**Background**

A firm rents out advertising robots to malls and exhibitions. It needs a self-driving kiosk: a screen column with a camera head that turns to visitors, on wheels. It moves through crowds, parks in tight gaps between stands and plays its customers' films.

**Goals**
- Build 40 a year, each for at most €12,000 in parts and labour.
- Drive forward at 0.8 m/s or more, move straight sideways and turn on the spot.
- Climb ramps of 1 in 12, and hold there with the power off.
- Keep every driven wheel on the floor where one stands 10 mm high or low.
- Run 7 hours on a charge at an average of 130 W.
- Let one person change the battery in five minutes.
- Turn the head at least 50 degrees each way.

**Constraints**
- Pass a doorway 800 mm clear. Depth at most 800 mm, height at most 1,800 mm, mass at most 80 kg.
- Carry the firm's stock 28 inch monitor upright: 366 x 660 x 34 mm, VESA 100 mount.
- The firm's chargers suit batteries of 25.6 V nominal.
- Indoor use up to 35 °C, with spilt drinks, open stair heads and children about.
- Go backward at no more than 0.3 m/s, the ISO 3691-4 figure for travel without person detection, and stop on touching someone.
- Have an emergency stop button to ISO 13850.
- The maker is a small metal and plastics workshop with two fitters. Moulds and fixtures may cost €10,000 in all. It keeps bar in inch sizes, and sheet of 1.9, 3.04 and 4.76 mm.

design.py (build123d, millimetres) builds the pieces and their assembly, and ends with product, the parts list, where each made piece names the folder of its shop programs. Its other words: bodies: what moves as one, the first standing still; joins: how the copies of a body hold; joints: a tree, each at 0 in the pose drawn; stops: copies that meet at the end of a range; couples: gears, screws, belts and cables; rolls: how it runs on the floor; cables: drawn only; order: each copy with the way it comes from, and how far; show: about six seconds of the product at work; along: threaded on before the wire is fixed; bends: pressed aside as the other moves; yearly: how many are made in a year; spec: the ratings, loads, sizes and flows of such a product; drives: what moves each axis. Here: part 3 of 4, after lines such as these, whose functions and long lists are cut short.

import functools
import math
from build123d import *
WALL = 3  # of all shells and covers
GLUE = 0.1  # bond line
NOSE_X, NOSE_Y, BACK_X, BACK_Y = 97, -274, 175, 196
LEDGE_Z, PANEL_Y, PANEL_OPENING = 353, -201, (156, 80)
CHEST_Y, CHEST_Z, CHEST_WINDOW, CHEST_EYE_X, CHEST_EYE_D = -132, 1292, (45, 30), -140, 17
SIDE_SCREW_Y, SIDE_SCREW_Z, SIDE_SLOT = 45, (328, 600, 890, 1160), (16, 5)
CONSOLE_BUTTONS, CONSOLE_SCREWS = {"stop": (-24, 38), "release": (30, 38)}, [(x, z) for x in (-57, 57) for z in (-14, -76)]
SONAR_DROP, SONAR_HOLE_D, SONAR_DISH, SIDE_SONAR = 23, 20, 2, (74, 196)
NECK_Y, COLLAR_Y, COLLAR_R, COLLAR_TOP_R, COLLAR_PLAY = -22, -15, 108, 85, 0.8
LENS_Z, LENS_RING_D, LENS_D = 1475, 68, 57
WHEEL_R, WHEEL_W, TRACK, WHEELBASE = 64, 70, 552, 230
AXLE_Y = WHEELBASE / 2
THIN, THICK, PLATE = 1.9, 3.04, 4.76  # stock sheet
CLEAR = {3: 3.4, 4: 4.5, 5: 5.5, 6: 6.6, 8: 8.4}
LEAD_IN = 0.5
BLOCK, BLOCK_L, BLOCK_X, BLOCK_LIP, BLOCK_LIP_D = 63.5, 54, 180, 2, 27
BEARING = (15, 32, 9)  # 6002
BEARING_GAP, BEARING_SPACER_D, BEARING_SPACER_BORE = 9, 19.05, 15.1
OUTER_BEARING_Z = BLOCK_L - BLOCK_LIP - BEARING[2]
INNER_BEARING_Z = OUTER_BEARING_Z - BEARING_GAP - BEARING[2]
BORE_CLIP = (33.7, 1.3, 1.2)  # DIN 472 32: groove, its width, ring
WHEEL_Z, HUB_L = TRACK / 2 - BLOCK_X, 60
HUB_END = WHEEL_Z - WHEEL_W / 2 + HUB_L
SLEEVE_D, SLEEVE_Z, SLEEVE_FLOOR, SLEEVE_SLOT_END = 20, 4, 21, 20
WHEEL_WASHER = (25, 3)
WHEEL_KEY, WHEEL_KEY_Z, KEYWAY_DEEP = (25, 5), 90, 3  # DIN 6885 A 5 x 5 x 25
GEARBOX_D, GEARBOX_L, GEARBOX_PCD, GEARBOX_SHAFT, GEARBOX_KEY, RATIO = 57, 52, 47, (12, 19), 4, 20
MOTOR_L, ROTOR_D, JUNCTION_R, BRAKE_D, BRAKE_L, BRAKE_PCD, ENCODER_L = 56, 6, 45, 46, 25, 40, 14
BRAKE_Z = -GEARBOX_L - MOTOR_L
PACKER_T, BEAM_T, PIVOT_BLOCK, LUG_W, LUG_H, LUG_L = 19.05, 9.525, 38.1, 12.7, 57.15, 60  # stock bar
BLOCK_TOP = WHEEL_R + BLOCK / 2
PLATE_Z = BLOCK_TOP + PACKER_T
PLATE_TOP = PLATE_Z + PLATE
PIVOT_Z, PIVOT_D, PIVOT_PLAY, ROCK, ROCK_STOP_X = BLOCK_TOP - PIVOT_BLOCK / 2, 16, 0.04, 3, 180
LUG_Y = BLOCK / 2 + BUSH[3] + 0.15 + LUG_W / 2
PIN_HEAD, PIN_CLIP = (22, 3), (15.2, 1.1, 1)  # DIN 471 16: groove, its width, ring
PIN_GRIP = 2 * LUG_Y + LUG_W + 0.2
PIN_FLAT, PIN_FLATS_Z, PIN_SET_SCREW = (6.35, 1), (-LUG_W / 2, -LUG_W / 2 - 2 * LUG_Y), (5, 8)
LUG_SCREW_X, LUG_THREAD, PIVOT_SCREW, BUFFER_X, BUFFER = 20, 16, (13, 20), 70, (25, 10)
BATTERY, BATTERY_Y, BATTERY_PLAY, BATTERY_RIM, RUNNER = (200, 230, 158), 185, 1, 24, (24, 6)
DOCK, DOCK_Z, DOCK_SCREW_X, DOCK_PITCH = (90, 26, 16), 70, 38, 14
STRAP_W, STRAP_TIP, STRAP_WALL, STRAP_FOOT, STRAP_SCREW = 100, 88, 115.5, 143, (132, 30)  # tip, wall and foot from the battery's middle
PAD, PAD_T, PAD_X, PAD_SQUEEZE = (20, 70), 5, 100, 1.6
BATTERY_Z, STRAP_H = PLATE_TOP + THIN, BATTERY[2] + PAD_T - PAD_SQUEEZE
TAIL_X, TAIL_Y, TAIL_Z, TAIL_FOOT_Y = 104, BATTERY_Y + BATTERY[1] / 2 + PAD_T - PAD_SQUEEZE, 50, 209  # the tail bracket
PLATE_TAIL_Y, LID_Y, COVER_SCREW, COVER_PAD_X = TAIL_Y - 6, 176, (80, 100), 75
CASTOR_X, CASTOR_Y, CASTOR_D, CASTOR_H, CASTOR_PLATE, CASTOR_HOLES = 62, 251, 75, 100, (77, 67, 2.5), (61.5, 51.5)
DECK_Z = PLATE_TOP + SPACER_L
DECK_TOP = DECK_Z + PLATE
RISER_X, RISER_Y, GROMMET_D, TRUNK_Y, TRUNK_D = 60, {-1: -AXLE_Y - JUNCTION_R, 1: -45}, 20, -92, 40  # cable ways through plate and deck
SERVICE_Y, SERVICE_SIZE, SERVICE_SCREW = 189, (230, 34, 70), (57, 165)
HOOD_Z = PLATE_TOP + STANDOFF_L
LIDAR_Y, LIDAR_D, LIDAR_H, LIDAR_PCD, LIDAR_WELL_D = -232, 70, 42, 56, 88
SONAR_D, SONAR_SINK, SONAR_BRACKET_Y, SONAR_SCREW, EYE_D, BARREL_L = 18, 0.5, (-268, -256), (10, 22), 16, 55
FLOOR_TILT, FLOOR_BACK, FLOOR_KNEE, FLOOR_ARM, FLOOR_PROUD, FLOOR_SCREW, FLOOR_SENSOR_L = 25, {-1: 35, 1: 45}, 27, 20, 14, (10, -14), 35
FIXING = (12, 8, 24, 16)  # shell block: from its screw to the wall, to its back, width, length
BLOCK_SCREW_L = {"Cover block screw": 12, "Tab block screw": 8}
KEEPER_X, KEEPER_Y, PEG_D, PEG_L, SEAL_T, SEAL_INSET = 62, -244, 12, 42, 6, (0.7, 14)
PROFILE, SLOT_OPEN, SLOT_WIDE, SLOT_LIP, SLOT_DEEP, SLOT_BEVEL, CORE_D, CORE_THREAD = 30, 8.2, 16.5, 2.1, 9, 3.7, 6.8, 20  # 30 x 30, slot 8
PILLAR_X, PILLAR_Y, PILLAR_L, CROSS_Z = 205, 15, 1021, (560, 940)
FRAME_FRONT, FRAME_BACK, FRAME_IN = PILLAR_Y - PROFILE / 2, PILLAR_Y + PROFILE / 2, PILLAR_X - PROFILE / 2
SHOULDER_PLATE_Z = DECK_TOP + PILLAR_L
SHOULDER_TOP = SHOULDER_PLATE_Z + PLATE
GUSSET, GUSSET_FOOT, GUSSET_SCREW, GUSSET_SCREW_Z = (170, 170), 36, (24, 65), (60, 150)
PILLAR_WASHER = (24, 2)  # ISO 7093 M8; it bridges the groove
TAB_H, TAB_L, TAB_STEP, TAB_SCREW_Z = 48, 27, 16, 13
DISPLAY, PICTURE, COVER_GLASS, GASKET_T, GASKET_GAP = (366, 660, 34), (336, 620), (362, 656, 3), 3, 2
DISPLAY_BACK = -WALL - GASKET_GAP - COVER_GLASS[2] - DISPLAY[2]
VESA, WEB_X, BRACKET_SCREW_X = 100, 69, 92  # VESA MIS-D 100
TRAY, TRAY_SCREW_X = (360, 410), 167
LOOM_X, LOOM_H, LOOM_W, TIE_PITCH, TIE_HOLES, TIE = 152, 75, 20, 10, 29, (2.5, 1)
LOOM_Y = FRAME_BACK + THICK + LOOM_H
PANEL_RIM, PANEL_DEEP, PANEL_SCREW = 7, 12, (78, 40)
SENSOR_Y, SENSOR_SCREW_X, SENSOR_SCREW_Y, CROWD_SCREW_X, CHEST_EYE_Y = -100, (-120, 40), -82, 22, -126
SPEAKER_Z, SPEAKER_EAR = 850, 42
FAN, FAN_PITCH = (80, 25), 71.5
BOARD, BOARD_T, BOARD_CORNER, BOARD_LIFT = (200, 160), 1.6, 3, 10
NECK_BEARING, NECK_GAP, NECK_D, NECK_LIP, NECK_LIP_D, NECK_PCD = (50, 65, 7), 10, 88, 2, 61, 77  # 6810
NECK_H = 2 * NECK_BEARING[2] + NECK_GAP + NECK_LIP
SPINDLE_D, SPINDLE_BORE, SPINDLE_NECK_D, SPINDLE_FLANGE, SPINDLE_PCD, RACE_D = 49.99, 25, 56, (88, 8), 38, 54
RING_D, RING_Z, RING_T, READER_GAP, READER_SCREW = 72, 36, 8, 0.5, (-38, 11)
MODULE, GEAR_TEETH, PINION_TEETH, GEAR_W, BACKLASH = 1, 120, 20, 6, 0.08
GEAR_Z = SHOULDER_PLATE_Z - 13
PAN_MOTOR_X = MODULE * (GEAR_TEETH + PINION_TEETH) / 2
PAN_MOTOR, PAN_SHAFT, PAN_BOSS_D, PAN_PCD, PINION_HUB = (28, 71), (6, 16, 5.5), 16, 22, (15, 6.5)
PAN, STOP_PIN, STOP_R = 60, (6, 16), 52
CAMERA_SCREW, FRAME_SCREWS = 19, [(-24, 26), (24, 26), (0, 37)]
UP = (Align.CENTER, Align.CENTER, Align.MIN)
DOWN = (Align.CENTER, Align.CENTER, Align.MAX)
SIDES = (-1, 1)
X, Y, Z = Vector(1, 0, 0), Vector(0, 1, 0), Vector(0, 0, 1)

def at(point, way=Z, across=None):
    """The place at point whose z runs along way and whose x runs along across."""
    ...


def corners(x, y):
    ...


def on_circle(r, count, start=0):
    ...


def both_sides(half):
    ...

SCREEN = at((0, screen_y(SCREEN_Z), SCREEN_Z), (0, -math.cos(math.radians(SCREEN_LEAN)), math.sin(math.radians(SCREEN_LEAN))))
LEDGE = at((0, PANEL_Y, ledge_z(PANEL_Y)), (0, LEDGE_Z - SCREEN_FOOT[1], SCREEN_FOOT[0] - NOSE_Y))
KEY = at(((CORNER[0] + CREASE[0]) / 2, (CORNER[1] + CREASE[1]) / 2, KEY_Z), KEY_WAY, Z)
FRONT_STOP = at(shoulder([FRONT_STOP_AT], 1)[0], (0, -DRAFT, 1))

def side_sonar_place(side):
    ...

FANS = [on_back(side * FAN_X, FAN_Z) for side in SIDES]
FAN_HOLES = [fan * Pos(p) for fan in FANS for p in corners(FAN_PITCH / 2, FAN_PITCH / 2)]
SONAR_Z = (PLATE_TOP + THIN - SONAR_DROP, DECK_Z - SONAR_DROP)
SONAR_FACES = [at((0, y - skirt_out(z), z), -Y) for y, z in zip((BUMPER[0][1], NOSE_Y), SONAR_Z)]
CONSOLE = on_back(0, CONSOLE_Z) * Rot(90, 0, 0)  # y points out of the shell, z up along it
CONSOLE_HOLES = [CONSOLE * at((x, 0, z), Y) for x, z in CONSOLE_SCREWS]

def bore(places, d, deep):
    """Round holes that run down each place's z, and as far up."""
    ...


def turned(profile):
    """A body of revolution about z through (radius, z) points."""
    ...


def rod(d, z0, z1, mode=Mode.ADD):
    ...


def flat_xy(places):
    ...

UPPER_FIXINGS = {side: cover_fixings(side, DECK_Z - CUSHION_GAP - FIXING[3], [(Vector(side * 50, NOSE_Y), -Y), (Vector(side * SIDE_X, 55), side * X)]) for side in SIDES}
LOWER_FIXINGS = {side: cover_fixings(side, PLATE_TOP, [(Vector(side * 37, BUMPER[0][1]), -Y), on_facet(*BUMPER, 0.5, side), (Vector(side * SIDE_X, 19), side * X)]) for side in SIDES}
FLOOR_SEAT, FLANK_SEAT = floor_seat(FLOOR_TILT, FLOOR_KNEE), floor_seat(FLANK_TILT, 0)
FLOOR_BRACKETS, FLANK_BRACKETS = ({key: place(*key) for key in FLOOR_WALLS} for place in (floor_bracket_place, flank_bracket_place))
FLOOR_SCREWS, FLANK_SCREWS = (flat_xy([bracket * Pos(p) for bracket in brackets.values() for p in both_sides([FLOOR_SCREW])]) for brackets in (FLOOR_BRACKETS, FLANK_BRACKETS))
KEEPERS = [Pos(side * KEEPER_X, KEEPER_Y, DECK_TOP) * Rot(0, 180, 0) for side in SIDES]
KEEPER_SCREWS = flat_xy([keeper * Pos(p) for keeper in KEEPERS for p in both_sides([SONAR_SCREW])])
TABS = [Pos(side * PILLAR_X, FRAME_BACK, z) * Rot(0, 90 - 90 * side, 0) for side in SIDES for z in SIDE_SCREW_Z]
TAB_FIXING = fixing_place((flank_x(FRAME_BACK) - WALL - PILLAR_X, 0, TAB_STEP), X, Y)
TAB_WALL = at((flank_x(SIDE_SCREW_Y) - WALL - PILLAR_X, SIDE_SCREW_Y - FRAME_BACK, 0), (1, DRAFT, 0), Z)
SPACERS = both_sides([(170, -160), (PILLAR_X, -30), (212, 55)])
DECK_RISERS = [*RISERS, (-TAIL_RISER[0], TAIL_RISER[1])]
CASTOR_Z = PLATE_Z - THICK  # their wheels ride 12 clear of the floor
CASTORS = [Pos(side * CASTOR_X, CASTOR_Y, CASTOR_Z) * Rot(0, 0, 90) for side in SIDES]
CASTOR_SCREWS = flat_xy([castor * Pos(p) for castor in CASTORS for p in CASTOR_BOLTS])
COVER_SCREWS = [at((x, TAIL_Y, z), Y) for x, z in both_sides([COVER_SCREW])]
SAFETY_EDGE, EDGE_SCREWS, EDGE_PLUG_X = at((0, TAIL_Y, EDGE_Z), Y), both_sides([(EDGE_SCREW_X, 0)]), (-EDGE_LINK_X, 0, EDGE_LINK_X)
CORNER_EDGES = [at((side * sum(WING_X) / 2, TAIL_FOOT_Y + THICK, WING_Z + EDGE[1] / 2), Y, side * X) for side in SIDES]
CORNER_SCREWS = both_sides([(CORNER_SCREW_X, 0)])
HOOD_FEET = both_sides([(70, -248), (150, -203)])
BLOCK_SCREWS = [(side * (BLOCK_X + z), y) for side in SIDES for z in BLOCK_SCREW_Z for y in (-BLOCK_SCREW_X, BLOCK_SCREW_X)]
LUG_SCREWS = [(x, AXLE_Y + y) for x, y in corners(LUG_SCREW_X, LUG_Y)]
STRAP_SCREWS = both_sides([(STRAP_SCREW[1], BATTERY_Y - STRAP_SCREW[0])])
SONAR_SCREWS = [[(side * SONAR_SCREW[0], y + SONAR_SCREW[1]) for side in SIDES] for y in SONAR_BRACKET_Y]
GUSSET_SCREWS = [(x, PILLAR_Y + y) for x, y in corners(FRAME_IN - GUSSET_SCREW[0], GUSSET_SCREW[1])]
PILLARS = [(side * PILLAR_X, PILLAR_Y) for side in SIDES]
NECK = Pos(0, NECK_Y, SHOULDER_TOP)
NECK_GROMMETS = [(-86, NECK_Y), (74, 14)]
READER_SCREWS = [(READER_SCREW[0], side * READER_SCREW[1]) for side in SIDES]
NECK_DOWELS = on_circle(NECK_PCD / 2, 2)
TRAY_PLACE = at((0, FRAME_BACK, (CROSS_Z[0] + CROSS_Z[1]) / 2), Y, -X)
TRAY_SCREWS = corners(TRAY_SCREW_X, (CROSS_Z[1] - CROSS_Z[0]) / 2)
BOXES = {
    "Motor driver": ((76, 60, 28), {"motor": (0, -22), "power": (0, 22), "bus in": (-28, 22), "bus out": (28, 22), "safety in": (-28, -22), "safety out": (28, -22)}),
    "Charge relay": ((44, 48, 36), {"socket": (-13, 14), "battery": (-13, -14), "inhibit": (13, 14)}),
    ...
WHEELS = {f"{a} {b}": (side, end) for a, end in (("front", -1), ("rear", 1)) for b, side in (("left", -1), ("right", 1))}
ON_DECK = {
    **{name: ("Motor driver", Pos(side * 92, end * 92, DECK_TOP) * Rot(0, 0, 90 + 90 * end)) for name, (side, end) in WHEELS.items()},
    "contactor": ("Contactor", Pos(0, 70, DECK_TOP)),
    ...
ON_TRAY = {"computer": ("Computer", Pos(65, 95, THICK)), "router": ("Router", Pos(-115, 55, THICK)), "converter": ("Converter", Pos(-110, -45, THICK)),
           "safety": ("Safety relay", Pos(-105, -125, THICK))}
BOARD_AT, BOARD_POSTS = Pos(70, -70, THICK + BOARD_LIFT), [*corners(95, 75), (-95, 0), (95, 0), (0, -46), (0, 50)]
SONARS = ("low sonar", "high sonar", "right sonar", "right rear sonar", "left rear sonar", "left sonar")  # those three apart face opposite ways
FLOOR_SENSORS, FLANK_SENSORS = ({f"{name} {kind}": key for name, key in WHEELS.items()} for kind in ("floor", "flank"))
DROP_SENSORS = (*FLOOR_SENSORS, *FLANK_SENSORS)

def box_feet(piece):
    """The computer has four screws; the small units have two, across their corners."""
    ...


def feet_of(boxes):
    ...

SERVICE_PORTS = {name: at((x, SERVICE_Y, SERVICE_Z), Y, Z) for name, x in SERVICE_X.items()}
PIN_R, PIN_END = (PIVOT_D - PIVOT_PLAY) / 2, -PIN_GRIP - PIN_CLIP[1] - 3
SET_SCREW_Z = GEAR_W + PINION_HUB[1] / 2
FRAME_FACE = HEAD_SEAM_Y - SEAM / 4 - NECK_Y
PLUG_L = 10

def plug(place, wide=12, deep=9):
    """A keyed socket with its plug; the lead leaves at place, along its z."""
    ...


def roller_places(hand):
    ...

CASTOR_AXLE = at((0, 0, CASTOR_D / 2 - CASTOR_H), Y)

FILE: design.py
def make_gearbox_shaft():
    d, length = GEARBOX_SHAFT
    with BuildPart() as shaft:
        rod(d - 0.02, -19, length)
        chamfer(shaft.edges().sort_by(Axis.Z)[-1], LEAD_IN)
        rod(35, -39.8, -18.2)  # the planet carrier, round the sun pinion
        rod(ROTOR_D + 0.4, -39.8, -29.8, Mode.SUBTRACT)
        with Locations((0, 0, SLEEVE_Z + 1)):
            Box(d / 2 + 1.5, GEARBOX_KEY - 0.02, length - SLEEVE_Z - 2, align=(Align.MIN, Align.CENTER, Align.MIN))
    return shaft.part


JUNCTION_Z = BRAKE_Z + 38
MOTOR_PLUGS = {name: at((JUNCTION_R, y, JUNCTION_Z - PLUG_L), -Z, Y) for name, y in (("drive", 0), ("brake", 13), ("encoder", -13))}
BRAKE_PLUG, ENCODER_PLUG = at((BRAKE_D / 2 + 6, -13, 16), X), at((BRAKE_D / 2 + 6, 13, ENCODER_L / 2), X)
BRAKE_SCREWS, ENCODER_SCREWS = on_circle(BRAKE_PCD / 2, 3, 60), on_circle(BRAKE_PCD / 2, 2, 90)


def make_motor_stator():
    with BuildPart() as stator:
        rod(GEARBOX_D, BRAKE_Z, -GEARBOX_L)
        chamfer(stator.edges().filter_by(GeomType.CIRCLE), 1)
        with Locations((GEARBOX_D / 2 - 8, 0, JUNCTION_Z)):
            Box(JUNCTION_R - GEARBOX_D / 2 + 15, 36, 16, align=(Align.MIN, Align.CENTER, Align.MIN))
        for name, place in MOTOR_PLUGS.items():
            plug(place, 11 if name == "drive" else 7)
        Hole(ROTOR_D / 2 + 0.03)
        rod(29, BRAKE_Z + 9, -GEARBOX_L - 7, Mode.SUBTRACT)
        bore([(*p, BRAKE_Z) for p in BRAKE_SCREWS], 3, 8)
    return stator.part


def make_motor_rotor():
    with BuildPart() as rotor:
        rod(ROTOR_D, BRAKE_Z - BRAKE_L - ENCODER_L + 3, -30)
        rod(28, BRAKE_Z + 9.2, -GEARBOX_L - 7.2)
        with Locations((0, 0, BRAKE_Z - 0.5)):
            Box(ROTOR_D / 2 + 0.8, 2, 7, align=(Align.MIN, Align.CENTER, Align.MAX))
    return rotor.part


def make_brake_body():
    """Coil and armature on three sleeves, drawn released."""
    with BuildPart() as brake:
        rod(BRAKE_D, 4.2, BRAKE_L)
        with Locations(*BRAKE_SCREWS):
            Cylinder(2.5, 5, align=UP)
        plug(BRAKE_PLUG * Pos(0, 0, -2), 7, 7)
        with Locations(BRAKE_PLUG):
            Box(5, 5, 14, align=DOWN)
        Hole(5.75)
        bore(BRAKE_SCREWS, 3.2, BRAKE_L)
        bore([(*p, BRAKE_L) for p in ENCODER_SCREWS], 3, 8)
    return brake.part


def make_brake_disc():
    with BuildPart() as disc:
        rod(33, 0.1, 4.1)
        rod(10.5, 0.1, 8)
        Hole(ROTOR_D / 2)
        Box(ROTOR_D / 2 + 1, 2, 20, align=(Align.MIN, Align.CENTER, Align.CENTER), mode=Mode.SUBTRACT)
    return disc.part


def make_encoder_housing():
    with BuildPart() as housing:
        rod(BRAKE_D, 0, ENCODER_L)
        plug(ENCODER_PLUG * Pos(0, 0, -2), 7, 7)
        with Locations(ENCODER_PLUG):
            Box(5, 5, 14, align=DOWN)
        rod(30, 2, ENCODER_L - 2, Mode.SUBTRACT)
        rod(ROTOR_D + 1, 0, 2, Mode.SUBTRACT)
        bore(BRAKE_SCREWS, 7, 4)  # room for the heads of the brake's own screws
        bore(ENCODER_SCREWS, 3.2, ENCODER_L)
    return housing.part


def make_encoder_disc():
    return turned([(ROTOR_D / 2, 2.3), (5, 2.3), (5, 7), (14, 7), (14, 8), (5, 8), (5, ENCODER_L - 2.3), (ROTOR_D / 2, ENCODER_L - 2.3)])


BATTERY_DOCK = at((0, -STRAP_WALL, DOCK_Z), -Y)
DOCK_PLUGS = {name: Pos((k - 1.5) * DOCK_PITCH, 0, THIN + PLUG_L) for k, name in enumerate(("minus", "charge", "data", "plus"))}

def make_battery():
    """It stands on two runners, has the dock's pocket in its front and a sunk handle in its back."""
    wide, long, high = BATTERY
    with BuildPart() as battery:
        with Locations((0, 0, RUNNER[1])):
            Box(wide, long, high - RUNNER[1], align=UP)
        fillet(battery.edges(), 5)
        with Locations(*[(side * CASTOR_X, 0) for side in SIDES]):
            Box(RUNNER[0], long - 10, RUNNER[1], align=UP)
        with Locations(BATTERY_DOCK):
            Box(DOCK[0] + 2 * BATTERY_PLAY, DOCK[1] + 2 * BATTERY_PLAY, DOCK[2], align=DOWN, mode=Mode.SUBTRACT)
        with Locations(at((0, long / 2, 0.6 * high), Y)):
            Box(110, 70, 32, align=DOWN, mode=Mode.SUBTRACT)
            Box(110, 16, 10, align=DOWN)
    return battery.part


def make_battery_dock():
    with BuildPart() as dock:
        Box(*DOCK, align=DOWN)
        chamfer(dock.edges().group_by(Axis.Z)[0], 3)
        for place in DOCK_PLUGS.values():
            with Locations(place):
                Box(10, 8, THIN + PLUG_L, align=DOWN)
            plug(place)
        bore([(side * DOCK_SCREW_X, 0) for side in SIDES], 4, 9)
    return dock.part


def box_plug(piece, name):
    (_, _, high), plugs = BOXES[piece]
    return Pos(*plugs[name], high + PLUG_L)


def make_box(piece):
    """A cased unit with a screw foot at both ends, its plugs on top and cooling fins between them."""
    (length, width, high), plugs = BOXES[piece]
    with BuildPart() as box:
        Box(length, width, high, align=UP)
        fillet(box.edges().filter_by(Axis.Z), 3)
        if piece in ("Motor driver", "Converter", "Computer"):
            with Locations((0, 0, high)):
                with GridLocations(8, 0, int(length / 8) - 1, 1):
                    Box(4, width - 36, 8, align=DOWN, mode=Mode.SUBTRACT)
        if piece == "Router":
            with Locations(*[at((side * 25, width / 2, high / 2), Y) for side in SIDES]):
                Cylinder(5, 75, align=UP)  # aerials
        Box(length + 20, width - 6, 2, align=UP)
        bore(box_feet(piece), CLEAR[4], 2)
        for name in plugs:
            plug(box_plug(piece, name))
    return box.part


LIDAR_PLUG = at((0, 0, -PLUG_L + 3), -Z)


def make_lidar():
    r, step = LIDAR_D / 2, LIDAR_H / 2
    with BuildPart() as lidar:
        add(turned([(0, 0), (r, 0), (r, step - 3), (r - 3, step), (r - 7, step), (r - 7, step + 1), (r - 4.5, step + 1), (r - 4.5, LIDAR_H - 3), (r - 7.5, LIDAR_H), (0, LIDAR_H)]))
        plug(LIDAR_PLUG)
        bore(on_circle(LIDAR_PCD / 2, 4, 45), 3, 6)
    return lidar.part


def barrel_plug(length=BARREL_L):
    return at((0, 0, -length - PLUG_L), -Z)


def make_barrel_sensor(d, length=BARREL_L):
    with BuildPart() as sensor:
        rod(d, -length, 0)
        chamfer(sensor.edges().sort_by(Axis.Z)[-1], 1)
        rod(d - 5, -0.6, 0, Mode.SUBTRACT)
        plug(barrel_plug(length), 9, 7)
    return sensor.part


PANEL_BARREL_D, PANEL_BARREL_L = 22, 32
PANEL_PLUG = at((0, 0, -PANEL_BARREL_L - PLUG_L), -Z)


def panel_unit(bezel, high):
    """A round unit for a 22.5 panel hole: bezel in front, threaded barrel and plug behind."""
    with BuildPart() as unit:
        rod(bezel, 0, high)
        chamfer(unit.edges().sort_by(Axis.Z)[-1], min(high / 2, 2))
        rod(PANEL_BARREL_D, -PANEL_BARREL_L, 0)
        plug(PANEL_PLUG)
    return unit.part


def make_panel_sonar():
    with BuildPart() as sonar:
        add(panel_unit(30, 2))
        rod(18, 1.2, 2, Mode.SUBTRACT)
    return sonar.part


def make_key_switch():
    with BuildPart() as switch:
        add(panel_unit(42, 2))
        add(turned([(0, 0), (21, 0), (21, 1), (18, 8), (14, 8), (13, 6), (0, 6)]))  # the conical rosette
        rod(19, 2, 10)
        with Locations((0, 0, 10)):
            Box(11, 2.5, 12, mode=Mode.SUBTRACT)
    return switch.part


def make_charging_socket():
    """Three sleeved female contacts lie sunk in its face; the charger's plug has the pins."""
    with BuildPart() as socket:
        add(panel_unit(30, 4))
        with Locations((0, 0, 4)):
            Cylinder(9.5, 8, align=DOWN, mode=Mode.SUBTRACT)
            Cylinder(8, 8, align=DOWN)
        bore([(*p, 4) for p in on_circle(5, 3, 90)], 2.6, 14)
    return socket.part


def make_socket_cap():
    """A soft bung, whose ring is squeezed into the socket's groove."""
    return turned([(0, 4), (8, 4), (8, -2), (9.55, -2), (9.55, 4), (15, 4), (15, 6), (13, 7), (0, 7)])


def make_release_button_head():
    with BuildPart() as head:
        rod(21.8, 8, 10.5)
    return head.part


def make_release_button():
    with BuildPart() as button:
        add(panel_unit(29.5, 11))
        rod(22, 8, 11, Mode.SUBTRACT)
    return button.part


def make_stop_button():
    return panel_unit(29.5, 11)


def make_stop_button_head():
    return turned([(0, 11), (10, 11), (10, 20), (20, 22), (20, 33), (14, 38), (0, 39)])


SWITCH_PLUGS = {name: at((0, y, -THICK - 30 - PLUG_L), -Z) for name, y in (("in", 10), ("out", -10))}


def make_main_switch():
    with BuildPart() as switch:
        rod(40, -THICK - 30, -THICK)
        rod(PANEL_BARREL_D, -THICK, 8)
        with Locations((0, 0, 8)):
            Box(20, 7, 14, align=UP)
        for place in SWITCH_PLUGS.values():
            plug(place)
    return switch.part


DISPLAY_PLUGS = {name: at((x, -255, DISPLAY_BACK - PLUG_L), -Z) for name, x in (("power", 115), ("video", -20))}
PICTURE_PLACE = Pos(0, -4, DISPLAY_BACK + DISPLAY[2] - 2)  # the panel lies 1 behind its bezel, so the cover glass does not touch it


def make_display():
    with BuildPart() as display:
        with Locations((0, 0, DISPLAY_BACK)):
            Box(*DISPLAY, align=UP)
        fillet(display.edges().filter_by(Axis.Z), 4)
        with Locations(PICTURE_PLACE):
            Box(PICTURE[0] + 3, PICTURE[1] + 3, 2, align=UP, mode=Mode.SUBTRACT)
        bore([(*p, DISPLAY_BACK) for p in corners(VESA / 2, VESA / 2)], 4, 10)
        for place in DISPLAY_PLUGS.values():
            plug(place, 18)
    return display.part


def make_glass(length, width, t):
    with BuildPart() as glass:
        Box(length, width, t, align=UP)
    return glass.part


STATUS_PLUG = at((30, 10, -12 - PLUG_L), -Z)
STATUS_GLASS = (PANEL_OPENING[0] - 2 * PANEL_RIM - 2, PANEL_OPENING[1] - 2 * PANEL_RIM - 2, PANEL_DEEP - 2)


def make_status_panel():
    with BuildPart() as module:
        Box(2 * PANEL_SCREW[0] + 10, 2 * PANEL_SCREW[1] + 10, 2, align=DOWN)
        Box(120, 56, 12, align=DOWN)
        bore(corners(*PANEL_SCREW), 3.2, 2)
        plug(STATUS_PLUG)
    return module.part


CROWD_PLUG = at((30 + PLUG_L, 0, 11), X)


def make_crowd_camera():
    with BuildPart() as camera:
        Box(60, 34, 22, align=UP)
        with BuildSketch(Plane.XY.offset(22)):
            SlotOverall(CHEST_WINDOW[0] - 1.2, CHEST_WINDOW[1] - 1.2)
        extrude(amount=9)
        rod(14, 30, 31, Mode.SUBTRACT)
        rod(7, 30, 30.8)
        bore([(side * CROWD_SCREW_X, 0) for side in SIDES], 3, 6)
        plug(CROWD_PLUG)
    return camera.part


CAMERA_L, CAMERA_PLUG = 59, at((0, -25 - PLUG_L, FRAME_FACE), -Y)
RETAINER_D, RETAINER_L = 67, 3  # M67 x 0.75


def make_head_camera():
    with BuildPart() as camera:
        Box(50, 50, 32, align=UP)
        rod(58, 32, CAMERA_L - 4)
        rod(78, CAMERA_L - 5, CAMERA_L)
        rod(RETAINER_D, CAMERA_L - RETAINER_L, CAMERA_L, Mode.SUBTRACT)
        bore(corners(CAMERA_SCREW, CAMERA_SCREW), 3, 7)
        plug(CAMERA_PLUG)
    return camera.part


def make_lens_ring():
    a, b, c = LENS_D / 2, LENS_RING_D / 2, RETAINER_D / 2
    return turned([(c, 0.5 - RETAINER_L), (c, 0), (b, 0), (b, 10), (b - 1, 11), (b - 2.5, 11), (b - 2.5, 9), (a + 1.2, 9), (a + 1.2, 10), (a, 10), (a, 7), (a + 1.5, 7), (a + 1.5, 0.5 - RETAINER_L)])


def make_lens():
    with BuildPart() as lens:
        with BuildSketch(Plane.XZ):
            with BuildLine():
                Polyline((0, 17), (0, -RETAINER_L), (LENS_D / 2 + 1.5, -RETAINER_L), (LENS_D / 2 + 1.5, 7), (LENS_D / 2, 7), (LENS_D / 2, 9))
                TangentArc((0, 17), (LENS_D / 2, 9), tangent=(1, 0))
            make_face()
        revolve(axis=Axis.Z)
    return lens.part


SPEAKER_PLUG = at((-20, 15 + PLUG_L, 8), Y)


def make_speaker():
    with BuildPart() as speaker:
        Box(64, 30, 16, align=UP)
        Box(2 * SPEAKER_EAR + 14, 16, 2, align=UP)
        with BuildSketch(Plane.XY.offset(14)):
            SlotOverall(54, 22)
        extrude(amount=2, mode=Mode.SUBTRACT)
        bore([(side * SPEAKER_EAR, 0) for side in SIDES], CLEAR[5], 2)
        plug(SPEAKER_PLUG, 9, 7)
    return speaker.part


FAN_PLUG = at((0, -FAN[0] / 2 - PLUG_L, -FAN[1] / 2), -Y)


def make_fan_frame():
    with BuildPart() as frame:
        with BuildSketch():
            RectangleRounded(FAN[0], FAN[0], 4)
        extrude(amount=-FAN[1])
        plug(FAN_PLUG, 8, 6)
        Hole(38.2)
        for turn in (45, -45):
            Box(78, 4, 3, rotation=(0, 0, turn), align=DOWN)
        rod(35, -3, 0)
        bore(corners(FAN_PITCH / 2, FAN_PITCH / 2), 4.3, FAN[1])
    return frame.part


def make_fan_rotor():
    with BuildPart() as rotor:
        rod(35, 2 - FAN[1], -3)
        with Locations((0, 0, -13.5)):
            with PolarLocations(26, 7):
                Box(20, 18, 1.2, rotation=(50, 0, 0))
    return rotor.part


PAN_MOTOR_PLUG = at((0, -PAN_MOTOR[0] / 2 - 8, 8 - PAN_MOTOR[1]), -Y)


def make_pan_motor():
    with BuildPart() as motor:
        rod(PAN_MOTOR[0], -33, 0)
        rod(PAN_MOTOR[0] - 0.3, -PAN_MOTOR[1], -33)
        rod(PAN_BOSS_D, 0, 2)
        plug(PAN_MOTOR_PLUG, 8, 6)
        rod(PAN_SHAFT[0] + 0.06, -8, 2, Mode.SUBTRACT)
        rod(12, -12, -8, Mode.SUBTRACT)
        bore(on_circle(PAN_PCD / 2, 4, 45), 3, 5)
    return motor.part


def make_pan_shaft():
    d, length, flat = PAN_SHAFT
    with BuildPart() as shaft:
        rod(d - 0.02, -9, length)
        rod(11, -11.9, -8.1)
        with Locations((flat - d / 2, 0, length - 12)):
            Box(d, d, 12, align=(Align.MIN, Align.CENTER, Align.MIN), mode=Mode.SUBTRACT)
    return shaft.part


def make_encoder_ring():
    foot = NECK_H - NECK_LIP
    return turned([(NECK_BEARING[0] / 2, foot), (RACE_D / 2, foot), (RACE_D / 2, RING_Z), (RING_D / 2, RING_Z), (RING_D / 2, RING_Z + RING_T), (NECK_BEARING[0] / 2, RING_Z + RING_T)])


READER_T = RING_Z - READER_GAP - NECK_H
READER_PLUG = Pos(READER_SCREW[0] - 9, 0, NECK_H + READER_T + PLUG_L)


def make_encoder_reader():
    """It reads the ring's underside from the housing's top, so turned faces set the air gap."""
    with BuildPart() as reader:
        with Locations((-RACE_D / 2 - 2, 0, NECK_H)):
            Box(24, 30, READER_T, align=(Align.MAX, Align.CENTER, Align.MIN))
        bore([(*p, NECK_H) for p in READER_SCREWS], CLEAR[3], READER_T)
        plug(READER_PLUG, 9, 7)
    return reader.part


# ---------------------------------------------------------------- where each copy goes, and in which order
STILL = "chassis"
PLACES, BODIES, JOINS, GROUPS, JOINTS, COUPLES, DRIVES, TYRES, FASTENERS = {}, {STILL: []}, [], [], [], [], [], [], {}
HERE, FLIP = Location(), Rot(180, 0, 0)


def z_of(place):
    return Plane(place).z_dir


def numbers(vector):
    return [round(value, 4) + 0 for value in Vector(vector)]


def fit(piece, places=(HERE,), body=STILL):
    """Enters copies of a piece, and gives their names."""
    known = PLACES.setdefault(piece, [])
    names = [f"{piece}-{len(known) + k + 1}" for k in range(len(places))]
    known += places
    BODIES.setdefault(body, []).extend(names)
    return names


def put(copies, way=None, travel=60):
    return [{"put": copies, **({"from": numbers(way), "travel": travel} if way is not None else {})}]


def group(name, steps, way, travel):
    GROUPS.append({"group": name, "steps": steps})
    return put(["@" + name], way, travel)


def along_z(piece, places, travel, body=STILL, way=1):
    """Steps for copies that each come along their own z."""
    batches = {}
    for name, place in zip(fit(piece, places, body), places):
        batches.setdefault(tuple(numbers(z_of(place) * way)), []).append(name)
    return [step for direction, names in batches.items() for step in put(names, direction, travel)]


def screws(d, length, places, body=STILL, norm="ISO4762", clear=4):
    piece = f"{'Screw' if norm == 'ISO4762' else 'Button screw'} M{d}x{length}"
    FASTENERS[piece] = {"bought": f"{norm} M{d}x{length}"}
    return along_z(piece, places, length + clear, body)


def from_above(points, z, frame=HERE):
    return [frame * Pos(x, y, z) for x, y in points]


def from_below(points, z, frame=HERE):
    return [place * FLIP for place in from_above(points, z, frame)]


def join(copies, partner, how):
    JOINS.extend([copy, partner, how] for copy in copies)
    return copies


def last(piece, count=1):
    return [f"{piece}-{len(PLACES[piece]) - k}" for k in range(count)][::-1]


def clinch_nuts(sheet, places, body=STILL):
    steps = along_z("Clinch nut", places, 8, body)
    join(last("Clinch nut", len(places)), sheet, "press")
    return steps


def hinge(name, on, place, **words):
    JOINTS.append({"name": name, "type": "hinge", "on": on, "moves": name, "at": numbers(place.position), "axis": numbers(z_of(place)), **words})


def drive_place(side, end):
    return at((side * BLOCK_X, end * AXLE_Y, WHEEL_R), side * X, side * Y)


def motor_place(side, end):
    return drive_place(side, end) * Rot(0, 0, 90 + 90 * side)


def brake_place(side, end):
    return motor_place(side, end) * Pos(0, 0, BRAKE_Z) * FLIP


def axle_body(end):
    return STILL if end < 0 else "rocker"


def wheel_drive(name):
    """Bearing block, stub shaft, gear motor, brake, encoder and wheel, built aside and offered up from below."""
    side, end = WHEELS[name]
    drive, motor, brake, out = drive_place(side, end), motor_place(side, end), brake_place(side, end), side * X
    axle, wheel, rotor, hand = axle_body(end), f"{name} wheel", f"{name} rotor", "Right" if side * end > 0 else "Left"
    encoder, hub = brake * Pos(0, 0, BRAKE_L), drive * Pos(0, 0, WHEEL_Z)
    block, shaft = fit("Bearing block", [drive], axle), fit("Stub shaft", [drive], wheel)

    def bearing(z):
        place = [drive * Pos(0, 0, z)]
        return put(fit("Wheel bearing outer ring", place, axle) + join(fit("Wheel bearing inner ring", place, wheel), shaft[0], "press"), out, 110)

    gap = [drive * Pos(0, 0, OUTER_BEARING_Z - BEARING_GAP)]  # each bearing is pressed on by its inner ring, and nothing is pressed through the balls
    spindle = put(shaft) + bearing(INNER_BEARING_Z) + along_z("Bearing spacer", gap, 100, wheel) + along_z("Outer spacer", gap, 100, axle) + bearing(OUTER_BEARING_Z)
    steps = put(block) + group(f"{name} shaft", spindle, -out, 130)
    steps += along_z("Bore circlip", [drive * Pos(0, 0, INNER_BEARING_Z - BORE_CLIP[2])], 40, axle, -1)
    stator, output, spinner = fit("Motor stator", [motor], axle), fit("Gearbox shaft", [drive], wheel), fit("Motor rotor", [motor], rotor)
    steps += put(fit("Gearbox", [motor], axle) + stator + output + spinner, -out, 40)
    steps += screws(5, 65, from_above(on_circle(GEARBOX_PCD / 2, 4), BLOCK_L, drive), axle)
    steps += put(fit("Brake body", [brake], axle) + fit("Brake disc", [brake], rotor), -out, 50) + screws(3, 30, from_above(BRAKE_SCREWS, BRAKE_L, brake), axle)
    steps += put(fit("Encoder housing", [encoder], axle) + join(fit("Encoder disc", [encoder], rotor), spinner[0], "press"), -out, 30)
    steps += screws(3, 20, from_above(ENCODER_SCREWS, ENCODER_L, encoder), axle)
    steps += along_z("Bearing spacer", [drive * Pos(0, 0, OUTER_BEARING_Z + BEARING[2])], 80, wheel)
    steps += along_z("Wheel key", [drive * at((BEARING[0] / 2 - KEYWAY_DEEP, 0, WHEEL_KEY_Z), X, Z)], 10, wheel)

    hinge(wheel, axle, at(hub.position, X))
    hinge(rotor, axle, at(drive.position, X))
    rollers = []
    for k, place in enumerate(roller_places(side * end), 1):
        rollers += fit(f"{hand} hand roller", [hub * place], f"{name} roller {k}")
        hinge(f"{name} roller {k}", wheel, hub * place)
    steps += put(fit(f"{hand} hand wheel", [hub], wheel) + rollers, out, 80)
    steps += along_z("Wheel washer", [drive * Pos(0, 0, HUB_END)], 20, wheel) + screws(6, 16, [drive * Pos(0, 0, HUB_END + WHEEL_WASHER[1])], wheel)
    COUPLES.append({"follows": rotor, "drive": wheel, "ratio": RATIO, "between": spinner + output, "unit": True})
    DRIVES.append({"joint": wheel, "by": stator + spinner, "rated": 4, "peak": 8, "speed": 900, "brake": True})
    TYRES.append([wheel, *rollers])
    return group(f"{name} drive", steps, -Z, 150)


def front_axle():
    steps = along_z("Axle packer", [Pos(side * (BLOCK_X + BLOCK_L / 2), -AXLE_Y, BLOCK_TOP) for side in SIDES], 40, way=-1)
    steps += wheel_drive("front left") + wheel_drive("front right")
    return steps + screws(6, 35, from_above(BLOCK_SCREWS, PLATE_TOP, Pos(0, -AXLE_Y)), norm="ISO7380")


def rear_axle():
    """The lugs go onto the pin first, which lines them up, and are screwed to the base plate last."""
    beam, pivot = Pos(0, AXLE_Y, BLOCK_TOP), at((0, AXLE_Y, PIVOT_Z), Y, -X)
    pin = pivot * Pos(0, 0, LUG_Y + LUG_W / 2)
    hinge("rocker", STILL, pivot, range=[-ROCK, ROCK], holds_by="load")  # the floor sets it through both rear wheels, between two rubber buffers
    block = put(fit("Pivot block", [pivot], "rocker")) + along_z("Pivot bush", [at((0, AXLE_Y + k * BLOCK / 2, PIVOT_Z), k * Y) for k in SIDES], 25, "rocker")
    join(last("Pivot bush", 2), "Pivot block-1", "press")
    rocker = put(fit("Rocker beam", [beam], "rocker")) + group("pivot block", block, -Z, 40) + screws(5, 16, from_above(corners(*PIVOT_SCREW), BEAM_T, beam), "rocker", "ISO7380")
    rocker += along_z("Rocker buffer", from_above([(side * BUFFER_X, 0) for side in SIDES], BEAM_T, beam), 15, "rocker")
    rocker += wheel_drive("rear left") + wheel_drive("rear right") + screws(6, 20, from_above(BLOCK_SCREWS, BEAM_T, beam), "rocker", "ISO7380")
    lugs = [pivot * Pos(0, 0, k * LUG_Y) for k in SIDES]
    rocker += put(fit("Pivot lug", lugs), -Z, 70) + along_z("Pivot pin", [pin], 110)
    rocker += put(join(fit("Shaft circlip", [pin * Pos(0, 0, -PIN_GRIP - PIN_CLIP[2])]), "Pivot pin-1", "snap"), -Y, 12)
    rocker += along_z("Pivot set screw", [lug * at((0, PIN_FLAT[1] - PIN_R - PIN_SET_SCREW[1], 0), -Y) for lug in lugs], 16)
    return group("rocker", rocker, -Z, 160) + screws(6, 20, from_above(LUG_SCREWS, BATTERY_Z), norm="ISO7380")


def tail():
    """Three safety edges, and two castors that ride clear of the floor and catch the robot when it is pushed backward."""
    bracket = put(fit("Tail bracket", [Pos(0, 0, PLATE_Z)])) + along_z("Safety edge", [SAFETY_EDGE], 30) + screws(4, 12, from_below(EDGE_SCREWS, -THICK, SAFETY_EDGE))
    bracket += along_z("Corner edge", CORNER_EDGES, 40) + screws(4, 12, [screw for edge in CORNER_EDGES for screw in from_below(CORNER_SCREWS, -THICK, edge)], norm="ISO7380")
    steps = group("tail", bracket, -Z, 30)
    for name, castor in zip(("left castor", "right castor"), CASTORS):
        steps += put(fit("Castor fork", [castor]) + fit("Castor wheel", [castor], name), -Z, 60)
        hinge(name, STILL, castor * CASTOR_AXLE)
    return steps + screws(8, 25, from_above(CASTOR_SCREWS, BATTERY_Z), norm="ISO7380") + along_z("Castor nut", from_below(CASTOR_SCREWS, CASTOR_Z - CASTOR_PLATE[2]), 20)


def barrel_sensor(piece, nut, face, bracket_y, body=STILL):
    """A threaded sensor that looks forward, between two nuts on an upright sheet."""
    steps = along_z(piece, [face], 80)
    for y, way in ((bracket_y, -Y), (bracket_y + THIN, Y)):
        steps += along_z(nut, [at((face.position.X, y, face.position.Z), way)], 70, body)
    return steps


FRONT_SONARS = [face * Pos(0, 0, -SONAR_SINK) for face in SONAR_FACES]
LIDAR = Pos(0, LIDAR_Y, HOOD_Z)


def front_sonar(k, way):
    bracket = Pos(0, SONAR_BRACKET_Y[k], SONAR_Z[k] + SONAR_DROP)
    steps = put(fit("Sonar bracket", [bracket]), way, 60)
    steps += screws(4, 8, from_below(SONAR_SCREWS[k], DECK_Z - THIN) if k else from_above(SONAR_SCREWS[k], PLATE_TOP + THIN))
    return steps + barrel_sensor("Front sonar", "Sonar nut", FRONT_SONARS[k], SONAR_BRACKET_Y[k])


def floor_sensors(sensors, piece, brackets, seat):
    """Eight in all look out and down at the floor that each wheel comes to next: the front ones through the scanner slot, 580 ahead of their wheels;
    the rear ones through a hole in the cover, 500 behind; the flank ones under the fenders, 160 to the side."""
    steps = []
    for name, key in sensors.items():
        place = brackets[key] * seat
        unit = put(fit(piece, [brackets[key]])) + along_z("Floor sensor", [place * Pos(0, 0, FLOOR_PROUD)], 50)
        unit += along_z("Sonar nut", [place * Pos(0, 0, THIN), place * FLIP], 40)
        steps += group(f"{name} sensor", unit, -Z, 40)
    return steps


def scanner():
    hood = put(fit("Scanner hood", [Pos(0, 0, HOOD_Z)])) + along_z("Hood standoff", from_below(HOOD_FEET, HOOD_Z), 45, way=-1)
    join(last("Hood standoff", 4), "Scanner hood-1", "press")
    hood += put(join(fit("Scanner shelf", [Pos(0, 0, HOOD_Z)]), "Scanner hood-1", "glue"), Z, 110)
    hood += along_z("Lidar", [LIDAR], 110) + screws(3, 6, from_below(on_circle(LIDAR_PCD / 2, 4, 45), -THIN, LIDAR))
    return group("scanner", hood, Z, 200) + screws(4, 12, from_below(HOOD_FEET, PLATE_Z))


BATTERY_PLACE = Pos(0, BATTERY_Y, BATTERY_Z)
DOCK_PLACE = BATTERY_PLACE * BATTERY_DOCK


def battery_strap():
    strap = fit("Battery strap", [BATTERY_PLACE * Rot(0, 0, -90)])
    steps = put(strap) + clinch_nuts(strap[0], from_above(STRAP_SCREWS, BATTERY_Z + THIN))
    steps += put(join(fit("Battery pad", [BATTERY_PLACE * Rot(0, 0, -90) * Pos(PAD_X, 0, STRAP_H - PAD_T)]), strap[0], "glue"), -Z, 20)
    steps += along_z("Battery dock", [DOCK_PLACE], 50, way=-1) + screws(4, 8, from_above(both_sides([(DOCK_SCREW_X, 0)]), THIN, DOCK_PLACE))
    return group("battery strap", steps, Z, 180) + screws(4, 12, from_below(STRAP_SCREWS, PLATE_Z))


def battery():
    """It slides in from the back onto its dock; a change takes the two screws of its cover, and no skin comes off."""
    cover = fit("Battery cover")
    pads = [Pos(0, TAIL_Y - 48, BATTERY_Z + STRAP_H) * Rot(180, 0, 90), *[at((side * COVER_PAD_X, TAIL_Y, BATTERY_Z + BATTERY[2] / 2), -Y) for side in SIDES]]
    padded = put(cover) + along_z("Battery pad", pads, 20)
    join(last("Battery pad", len(pads)), cover[0], "glue")
    steps = put(fit("Battery", [BATTERY_PLACE]), Y, 250) + group("battery cover", padded, Y, 110)
    return steps + along_z("Shell screw", [place * Pos(0, 0, THIN) for place in COVER_SCREWS], 12)


def grommets(piece, points, z):
    return along_z(piece, from_above(points, z), 15)


def boxes(table, frame=HERE):
    steps = [step for piece, place in table.values() for step in along_z(piece, [frame * place], 70)]
    return steps + screws(4, 8, [frame * foot * Pos(0, 0, 2) for foot in feet_of(table)], clear=60)


def slot_nuts(faces, groove):
    """Sprung hammer nuts, each dropped into a groove at this point of the profile's face and turned a quarter."""
    places = [at(point, normal, groove) * Pos(0, 0, -SLOT_LIP) for point, normal in faces]
    return [{**put([name], z_of(place), 12)[0], "turn": {"at": numbers(place.position), "axis": numbers(z_of(place)), "angle": 90}}
            for name, place in zip(fit("Slot nut", places), places)]


SPEAKER = at((PILLAR_X + PROFILE / 2, PILLAR_Y, SPEAKER_Z), X, Z)
SPEAKER_EARS = [(side * SPEAKER_EAR, 0) for side in SIDES]
TAB_SCREWS = [tab * at((0, 0, side * TAB_SCREW_Z), Y) for tab in TABS for side in SIDES]


def column():
    """Pillars and cross members, with the nuts for all that hangs on them."""
    steps = along_z("Pillar", from_above(PILLARS, DECK_TOP), 60) + screws(8, 20, from_below(PILLARS, DECK_Z))
    steps += put(fit("Cross member", [at((-FRAME_IN, PILLAR_Y, z), X) for z in CROSS_Z]), Y, 60)
    steps += slot_nuts([(place.position, Y) for place in TAB_SCREWS], Z)
    steps += slot_nuts([((side * FRAME_IN, PILLAR_Y, DECK_TOP + z), -side * X) for side in SIDES for z in GUSSET_SCREW_Z], Z)
    steps += slot_nuts([(ear.position, X) for ear in from_above(SPEAKER_EARS, 0, SPEAKER)], Z)
    for x, y, way in ((BRACKET_SCREW_X, FRAME_FRONT, -Y), (TRAY_SCREW_X, FRAME_BACK, Y)):
        steps += slot_nuts([((side * x, y, z), way) for side in SIDES for z in CROSS_Z], X)
    washers = [at((side * (PILLAR_X + PROFILE / 2), PILLAR_Y, z), side * X) for side in SIDES for z in CROSS_Z]
    steps += along_z("Pillar washer", washers, 10) + screws(8, 45, [washer * Pos(0, 0, PILLAR_WASHER[1]) for washer in washers], norm="ISO7380")
    gussets = [Pos(side * FRAME_IN, PILLAR_Y, DECK_TOP) * Rot(0, 0, 90 - 90 * side) for side in SIDES]
    steps += along_z("Gusset", gussets, 40) + screws(5, 10, [g * at((-THICK, 0, z), -X) for g in gussets for z in GUSSET_SCREW_Z])
    steps += screws(5, 16, from_below(GUSSET_SCREWS, DECK_Z), norm="ISO7380") + along_z("Gusset nut", from_above(GUSSET_SCREWS, DECK_TOP + THICK), 12)
    for k, tab in enumerate(TABS, 1):
        nutted = put(fit("Shell tab", [tab])) + clinch_nuts(f"Shell tab-{k}", [tab * TAB_WALL * Pos(0, 0, -THIN) * FLIP])
        steps += group(f"shell tab {k}", nutted, Y, 40)
    steps += screws(5, 8, [place * Pos(0, 0, THIN) for place in TAB_SCREWS])
    return steps + along_z("Speaker", [SPEAKER], 30) + screws(5, 8, from_above(SPEAKER_EARS, 2, SPEAKER))


def panel_mount(piece, place, extra=(), wall=WALL):
    """A unit pushed through a wall from outside, with its ring nut behind."""
    return put([name for part in (piece, *extra) for name in fit(part, [place])], z_of(place), 60) + along_z("Panel nut", [place * Pos(0, 0, -wall) * FLIP], 45)


def service_panel():
    steps = put(fit("Service panel", [Pos(0, 0, DECK_TOP)]), Z, 30) + screws(4, 8, from_above(both_sides([SERVICE_SCREW]), DECK_TOP + THICK))
    steps += panel_mount("Charging socket", SERVICE_PORTS["socket"], ["Socket cap"], THICK)
    join(last("Socket cap"), "Charging socket-1", "press")
    steps += [step for name in SONARS if name in SERVICE_PORTS for step in panel_mount("Rear sonar", SERVICE_PORTS[name], wall=THICK)]
    return steps + along_z("Main switch", [SERVICE_PORTS["switch"]], 40, way=-1) + along_z("Panel nut", [SERVICE_PORTS["switch"]], 30)


def deck():
    steps = put(fit("Deck", [Pos(0, 0, DECK_Z)])) + grommets("Grommet", DECK_RISERS, DECK_TOP) + grommets("Trunk grommet", [(0, TRUNK_Y)], DECK_TOP)
    steps += front_sonar(1, -Z) + floor_sensors(FLOOR_SENSORS, "Floor bracket", FLOOR_BRACKETS, FLOOR_SEAT) + screws(4, 8, from_below(FLOOR_SCREWS, DECK_Z - THIN))
    steps += put(fit("Nose keeper", KEEPERS), Z, 30) + screws(4, 8, from_above(KEEPER_SCREWS, DECK_TOP + THIN))
    steps += service_panel() + column() + boxes(ON_DECK)
    return group("column", steps, Z, 100) + screws(6, 16, from_above(SPACERS, DECK_TOP))

def display():
    steps = put(fit("Left display bracket") + fit("Right display bracket"), -Y, 60)
    steps += screws(5, 10, [at((side * BRACKET_SCREW_X, FRAME_FRONT - THICK, z), -Y) for side in SIDES for z in CROSS_Z])
    steps += put(fit("Display", [SCREEN]) + fit("Display glass", [SCREEN * PICTURE_PLACE]), z_of(SCREEN), 100)
    steps += screws(4, 10, from_below(corners(VESA / 2, VESA / 2), DISPLAY_BACK - THICK, SCREEN))
    front = SCREEN * Pos(0, 0, DISPLAY_BACK + DISPLAY[2])
    steps += put(join(fit("Cover glass", [front]), "Display-1", "glue"), z_of(SCREEN), 20)
    return steps + put(join(fit("Screen gasket", [front * Pos(0, 0, COVER_GLASS[2])]), "Cover glass-1", "glue"), z_of(SCREEN), 20)


BOARD_PLACE = TRAY_PLACE * BOARD_AT


def electronics():
    steps = put(fit("Electronics tray", [TRAY_PLACE])) + clinch_nuts("Electronics tray-1", from_below(flat_xy(feet_of(ON_TRAY)), 0, TRAY_PLACE))
    steps += boxes(ON_TRAY, TRAY_PLACE) + along_z("Board standoff", from_above(BOARD_POSTS, -BOARD_LIFT, BOARD_PLACE), 15)
    steps += along_z("Control board", [BOARD_PLACE], 60) + screws(3, 6, from_above(BOARD_POSTS, BOARD_T, BOARD_PLACE))
    bars = along_z("Loom bar", [at((0, FRAME_BACK + THICK, z), Y) for z in CROSS_Z], 90)
    return group("electronics", steps, Y, 120) + bars + screws(5, 12, from_above(TRAY_SCREWS, THICK + THIN, TRAY_PLACE))


# the leads that are tied to the lower loom bar, from right to left, and to both bars: diameter, x
LOW_LEADS = {"display": 5, "converter": 5, "safety supply": 5, "edge": 4, "panel": 4, "lidar": 4, "video": 6, "supply": 5, "key": 5, "charger": 4, "drivers": 5, "contactor": 4,
             "rail": 3, "bus": 4, **dict.fromkeys(SONARS, 4), **dict.fromkeys(DROP_SENSORS, 3)}
LOOMS = [{name: (d, TIE_PITCH * (TIE_HOLES / 2 - 1 - k)) for k, (name, d) in enumerate(LOW_LEADS.items())},
         {"pan encoder": (3, -95), "head": (5, -85), "eye": (3, -75), "pan motor": (3, -55), "crowd": (4, -45), "left fan": (3, -35), "right fan": (3, -25),
          "speaker": (3, -5), "front stop": (5, 75), "release": (4, 95), "stop": (5, 115)}]


def cable_ties():
    ties = [tie for k, loom in enumerate(LOOMS) for d, x in loom.values() for tie in join(fit(f"Cable tie on {d}", [at((x, LOOM_Y, CROSS_Z[k]), Y)]), f"Loom bar-{k + 1}", "tie")]
    return [{"put": ties, "in_place": "tied"}]


PAN_DRIVE = at((PAN_MOTOR_X, NECK_Y, SHOULDER_TOP), -Z)
CHEST_EYE, CROWD_CAMERA = at((CHEST_EYE_X, CHEST_EYE_Y, CHEST_Z), -Y), at((0, SENSOR_Y, CHEST_Z), -Y)


def neck():
    """The shoulder plate with the head's bearings, drive and encoder, and the chest's sensors."""
    gear, pinion = Pos(0, NECK_Y, GEAR_Z), Pos(PAN_MOTOR_X, NECK_Y, GEAR_Z) * Rot(0, 0, 180 / PINION_TEETH)
    gap = NECK * Pos(0, 0, NECK_BEARING[2])

    def bearing(z):
        place = [NECK * Pos(0, 0, z)]
        return put(join(fit("Neck bearing outer ring", place), "Neck housing-1", "press") + fit("Neck bearing inner ring", place, "head"), -Z, 40)

    housing = put(fit("Neck housing", [NECK])) + bearing(NECK_BEARING[2] + NECK_GAP) + along_z("Neck spacer", [gap], 30, way=-1)
    housing += along_z("Neck sleeve", [gap], 30, "head", -1) + bearing(0)
    housing += put(join(fit("Neck dowel", from_above(NECK_DOWELS, -PLATE, NECK)), "Neck housing-1", "press"), -Z, 15)
    housing += put(fit("Encoder reader", [NECK]), Z, 20) + screws(3, 16, from_above(READER_SCREWS, NECK_H + READER_T, NECK))
    spindle = put(fit("Neck spindle", [NECK], "head")) + along_z("Encoder ring", [NECK], 60, "head", -1)
    wheel = put(fit("Neck gear", [gear], "head")) + put(join(fit("Stop pin", [gear * Pos(0, STOP_R)], "head"), "Neck gear-1", "press"), Z, 15)
    steps = put(fit("Shoulder plate", [Pos(0, 0, SHOULDER_PLATE_Z)])) + grommets("Grommet", NECK_GROMMETS, SHOULDER_TOP)
    steps += group("neck housing", housing, Z, 30) + screws(4, 12, from_below(on_circle(NECK_PCD / 2, 4, 45), -PLATE, NECK))
    steps += put(fit("Sensor bracket", [Pos(0, 0, SHOULDER_PLATE_Z)]), -Z, 30) + screws(4, 8, from_below([(x, SENSOR_SCREW_Y) for x in SENSOR_SCREW_X], SHOULDER_PLATE_Z - THIN))
    steps += along_z("Crowd camera", [CROWD_CAMERA], 30) + screws(3, 6, from_below([(side * CROWD_SCREW_X, 0) for side in SIDES], -THIN, CROWD_CAMERA))
    steps += barrel_sensor("Presence sensor", "Sensor nut", CHEST_EYE, SENSOR_Y)
    steps += put(fit("Pan motor", [PAN_DRIVE]) + fit("Pan motor shaft", [pinion * Pos(0, 0, SHOULDER_TOP - GEAR_Z) * FLIP], "pinion"), Z, 30)
    steps += screws(3, 8, from_above(on_circle(PAN_PCD / 2, 4, 45), PLATE, PAN_DRIVE))
    steps += along_z("Neck pinion", [pinion], 30, "pinion", -1) + along_z("Set screw", [pinion * at((PINION_HUB[0] / 2, 0, SET_SCREW_Z), X)], 8, "pinion")
    steps += group("neck spindle", spindle, Z, 60) + group("neck gear", wheel, -Z, 30) + screws(4, 12, from_below(on_circle(SPINDLE_PCD / 2, 4, 45), 0, gear), "head")
    hinge("head", STILL, NECK, range=[-PAN, PAN])
    hinge("pinion", STILL, pinion)
    COUPLES.append({"follows": "pinion", "drive": "head", "ratio": -GEAR_TEETH / PINION_TEETH, "between": ["Neck pinion-1", "Neck gear-1"]})
    DRIVES.append({"joint": "head", "by": ["Pan motor-1", "Pan motor shaft-1"], "rated": 3.2, "peak": 5, "speed": 60})
    return group("neck", steps, Z, 100) + screws(8, 20, from_above(PILLARS, SHOULDER_TOP))


def shell_blocks(places, insert_end, way, travel, cushioned=False):
    """The frame is the jig for the skin's blocks. Each is screwed to it loosely, the skin is set on shims in its seams, and the block is
    pushed out to the wall, cemented there and tightened; from then on it comes off with the skin. Gives the steps and the blocks' names."""
    steps = []
    for place in places:
        seat = place * insert_end
        block = put(fit("Shell block", [place])) + along_z("Insert", [seat], 10)
        join(last("Insert"), last("Shell block")[0], "press")
        if cushioned:
            block += put(join(fit("Block cushion", [seat]), last("Shell block")[0], "glue"), z_of(seat), 10)
        steps += group(last("Shell block")[0].lower(), block, way or Plane(place).x_dir, travel)
    return steps, last("Shell block", len(places))


def block_screws(piece, seats):
    return along_z(piece, seats, BLOCK_SCREW_L[piece] + 4)


NARROW_END = Pos(0, 0, -FIXING[3]) * FLIP


def base_cover(side, piece):
    upper, high_blocks = shell_blocks(UPPER_FIXINGS[side], NARROW_END, None, 40, cushioned=True)
    lower, low_blocks = shell_blocks(LOWER_FIXINGS[side], HERE, None, 40)
    steps = upper + lower + block_screws("Cover block screw", from_above(flat_xy(UPPER_FIXINGS[side]), DECK_TOP) + from_below(flat_xy(LOWER_FIXINGS[side]), PLATE_Z))
    cover = fit(piece)
    join(high_blocks + low_blocks, cover[0], "glue")
    return steps + group(piece.lower(), put(cover) + panel_mount("Side sonar", side_sonar_place(side)), side * X, 360)


STATUS_PANEL = LEDGE * Pos(0, 0, -PANEL_DEEP)


def front_shell():
    """Eight blocks hold its rear edge to the pillars, and two pegs hold its nose to the deck."""
    shell, places = fit("Front shell"), [tab * TAB_FIXING for tab in TABS]
    on_frame, blocks = shell_blocks(places, HERE, -Y, 30)
    on_frame += block_screws("Tab block screw", [place * Pos(0, 0, THIN) for place in places]) + put(join(fit("Waist seal", [Pos(0, 0, DECK_TOP)]), "Deck-1", "glue"), Z, 10)
    pegs = fit("Nose peg", [at((side * KEEPER_X, NOSE_Y + WALL + GLUE, DECK_TOP + SONAR_DROP), Y) for side in SIDES])
    on_frame += put(pegs, -Y, 30)
    join(blocks + pegs, shell[0], "glue")
    laps = [Pos(0, 0, (a + b) / 2) * Rot(0, 90 - 90 * side, 0) for side in SIDES for a, b in zip(SIDE_SCREW_Z, SIDE_SCREW_Z[1:])]
    steps = put(shell) + put(join(fit("Seam lap", laps), shell[0], "glue"), Y, 40)
    for side, piece in zip(SIDES, ("Left shoulder cap", "Right shoulder cap")):
        steps += put(join(fit(piece), shell[0], "glue"), side * X, 60)
    panel = put(join(fit("Panel frame", [LEDGE]), shell[0], "glue")) + put(fit("Status panel", [STATUS_PANEL]) + fit("Status glass", [STATUS_PANEL]), -z_of(LEDGE), 30)
    panel += along_z("Tapping screw", from_below(corners(*PANEL_SCREW), -2, STATUS_PANEL), 14)
    steps += group("status panel", panel, -z_of(LEDGE), 30) + panel_mount("Key switch", KEY)
    steps += panel_mount("Stop button", FRONT_STOP, ["Stop button head"])
    return on_frame + group("front shell", steps, -Y, 400)


BUTTONS = {name: CONSOLE * Pos(p) for name, p in CONSOLE_BUTTONS.items()}


def console():
    pod = put(fit("Console", [CONSOLE])) + along_z("Insert", [hole * FLIP for hole in CONSOLE_HOLES], 10)
    join(last("Insert", len(CONSOLE_HOLES)), "Console-1", "press")
    pod += panel_mount("Stop button", BUTTONS["stop"], ["Stop button head"]) + panel_mount("Release button", BUTTONS["release"], ["Release button head"])
    steps = group("console", pod, Y, 40) + along_z("Console plate", [CONSOLE * at((0, -WALL, 0), -Y)], 20)
    return steps + screws(4, 10, [hole * Pos(0, 0, -WALL - THIN) * FLIP for hole in CONSOLE_HOLES])


def rear_shell():
    fans = [fan * Pos(0, 0, -WALL) for fan in FANS]
    steps = put(fit("Rear shell")) + put(fit("Fan frame", fans) + fit("Fan rotor", fans), -z_of(FANS[0]), 40) + screws(4, 35, FAN_HOLES, norm="ISO7380")
    steps += along_z("Fan nut", [hole * Pos(0, 0, -WALL - FAN[1]) * FLIP for hole in FAN_HOLES], 12) + console()
    return group("rear shell", steps, Y, 250) + along_z("Shell screw", [tab * TAB_WALL * Pos(0, 0, WALL) for tab in TABS], 12)


HEAD_CAMERA = at((0, NECK_Y + FRAME_FACE, LENS_Z), -Y)
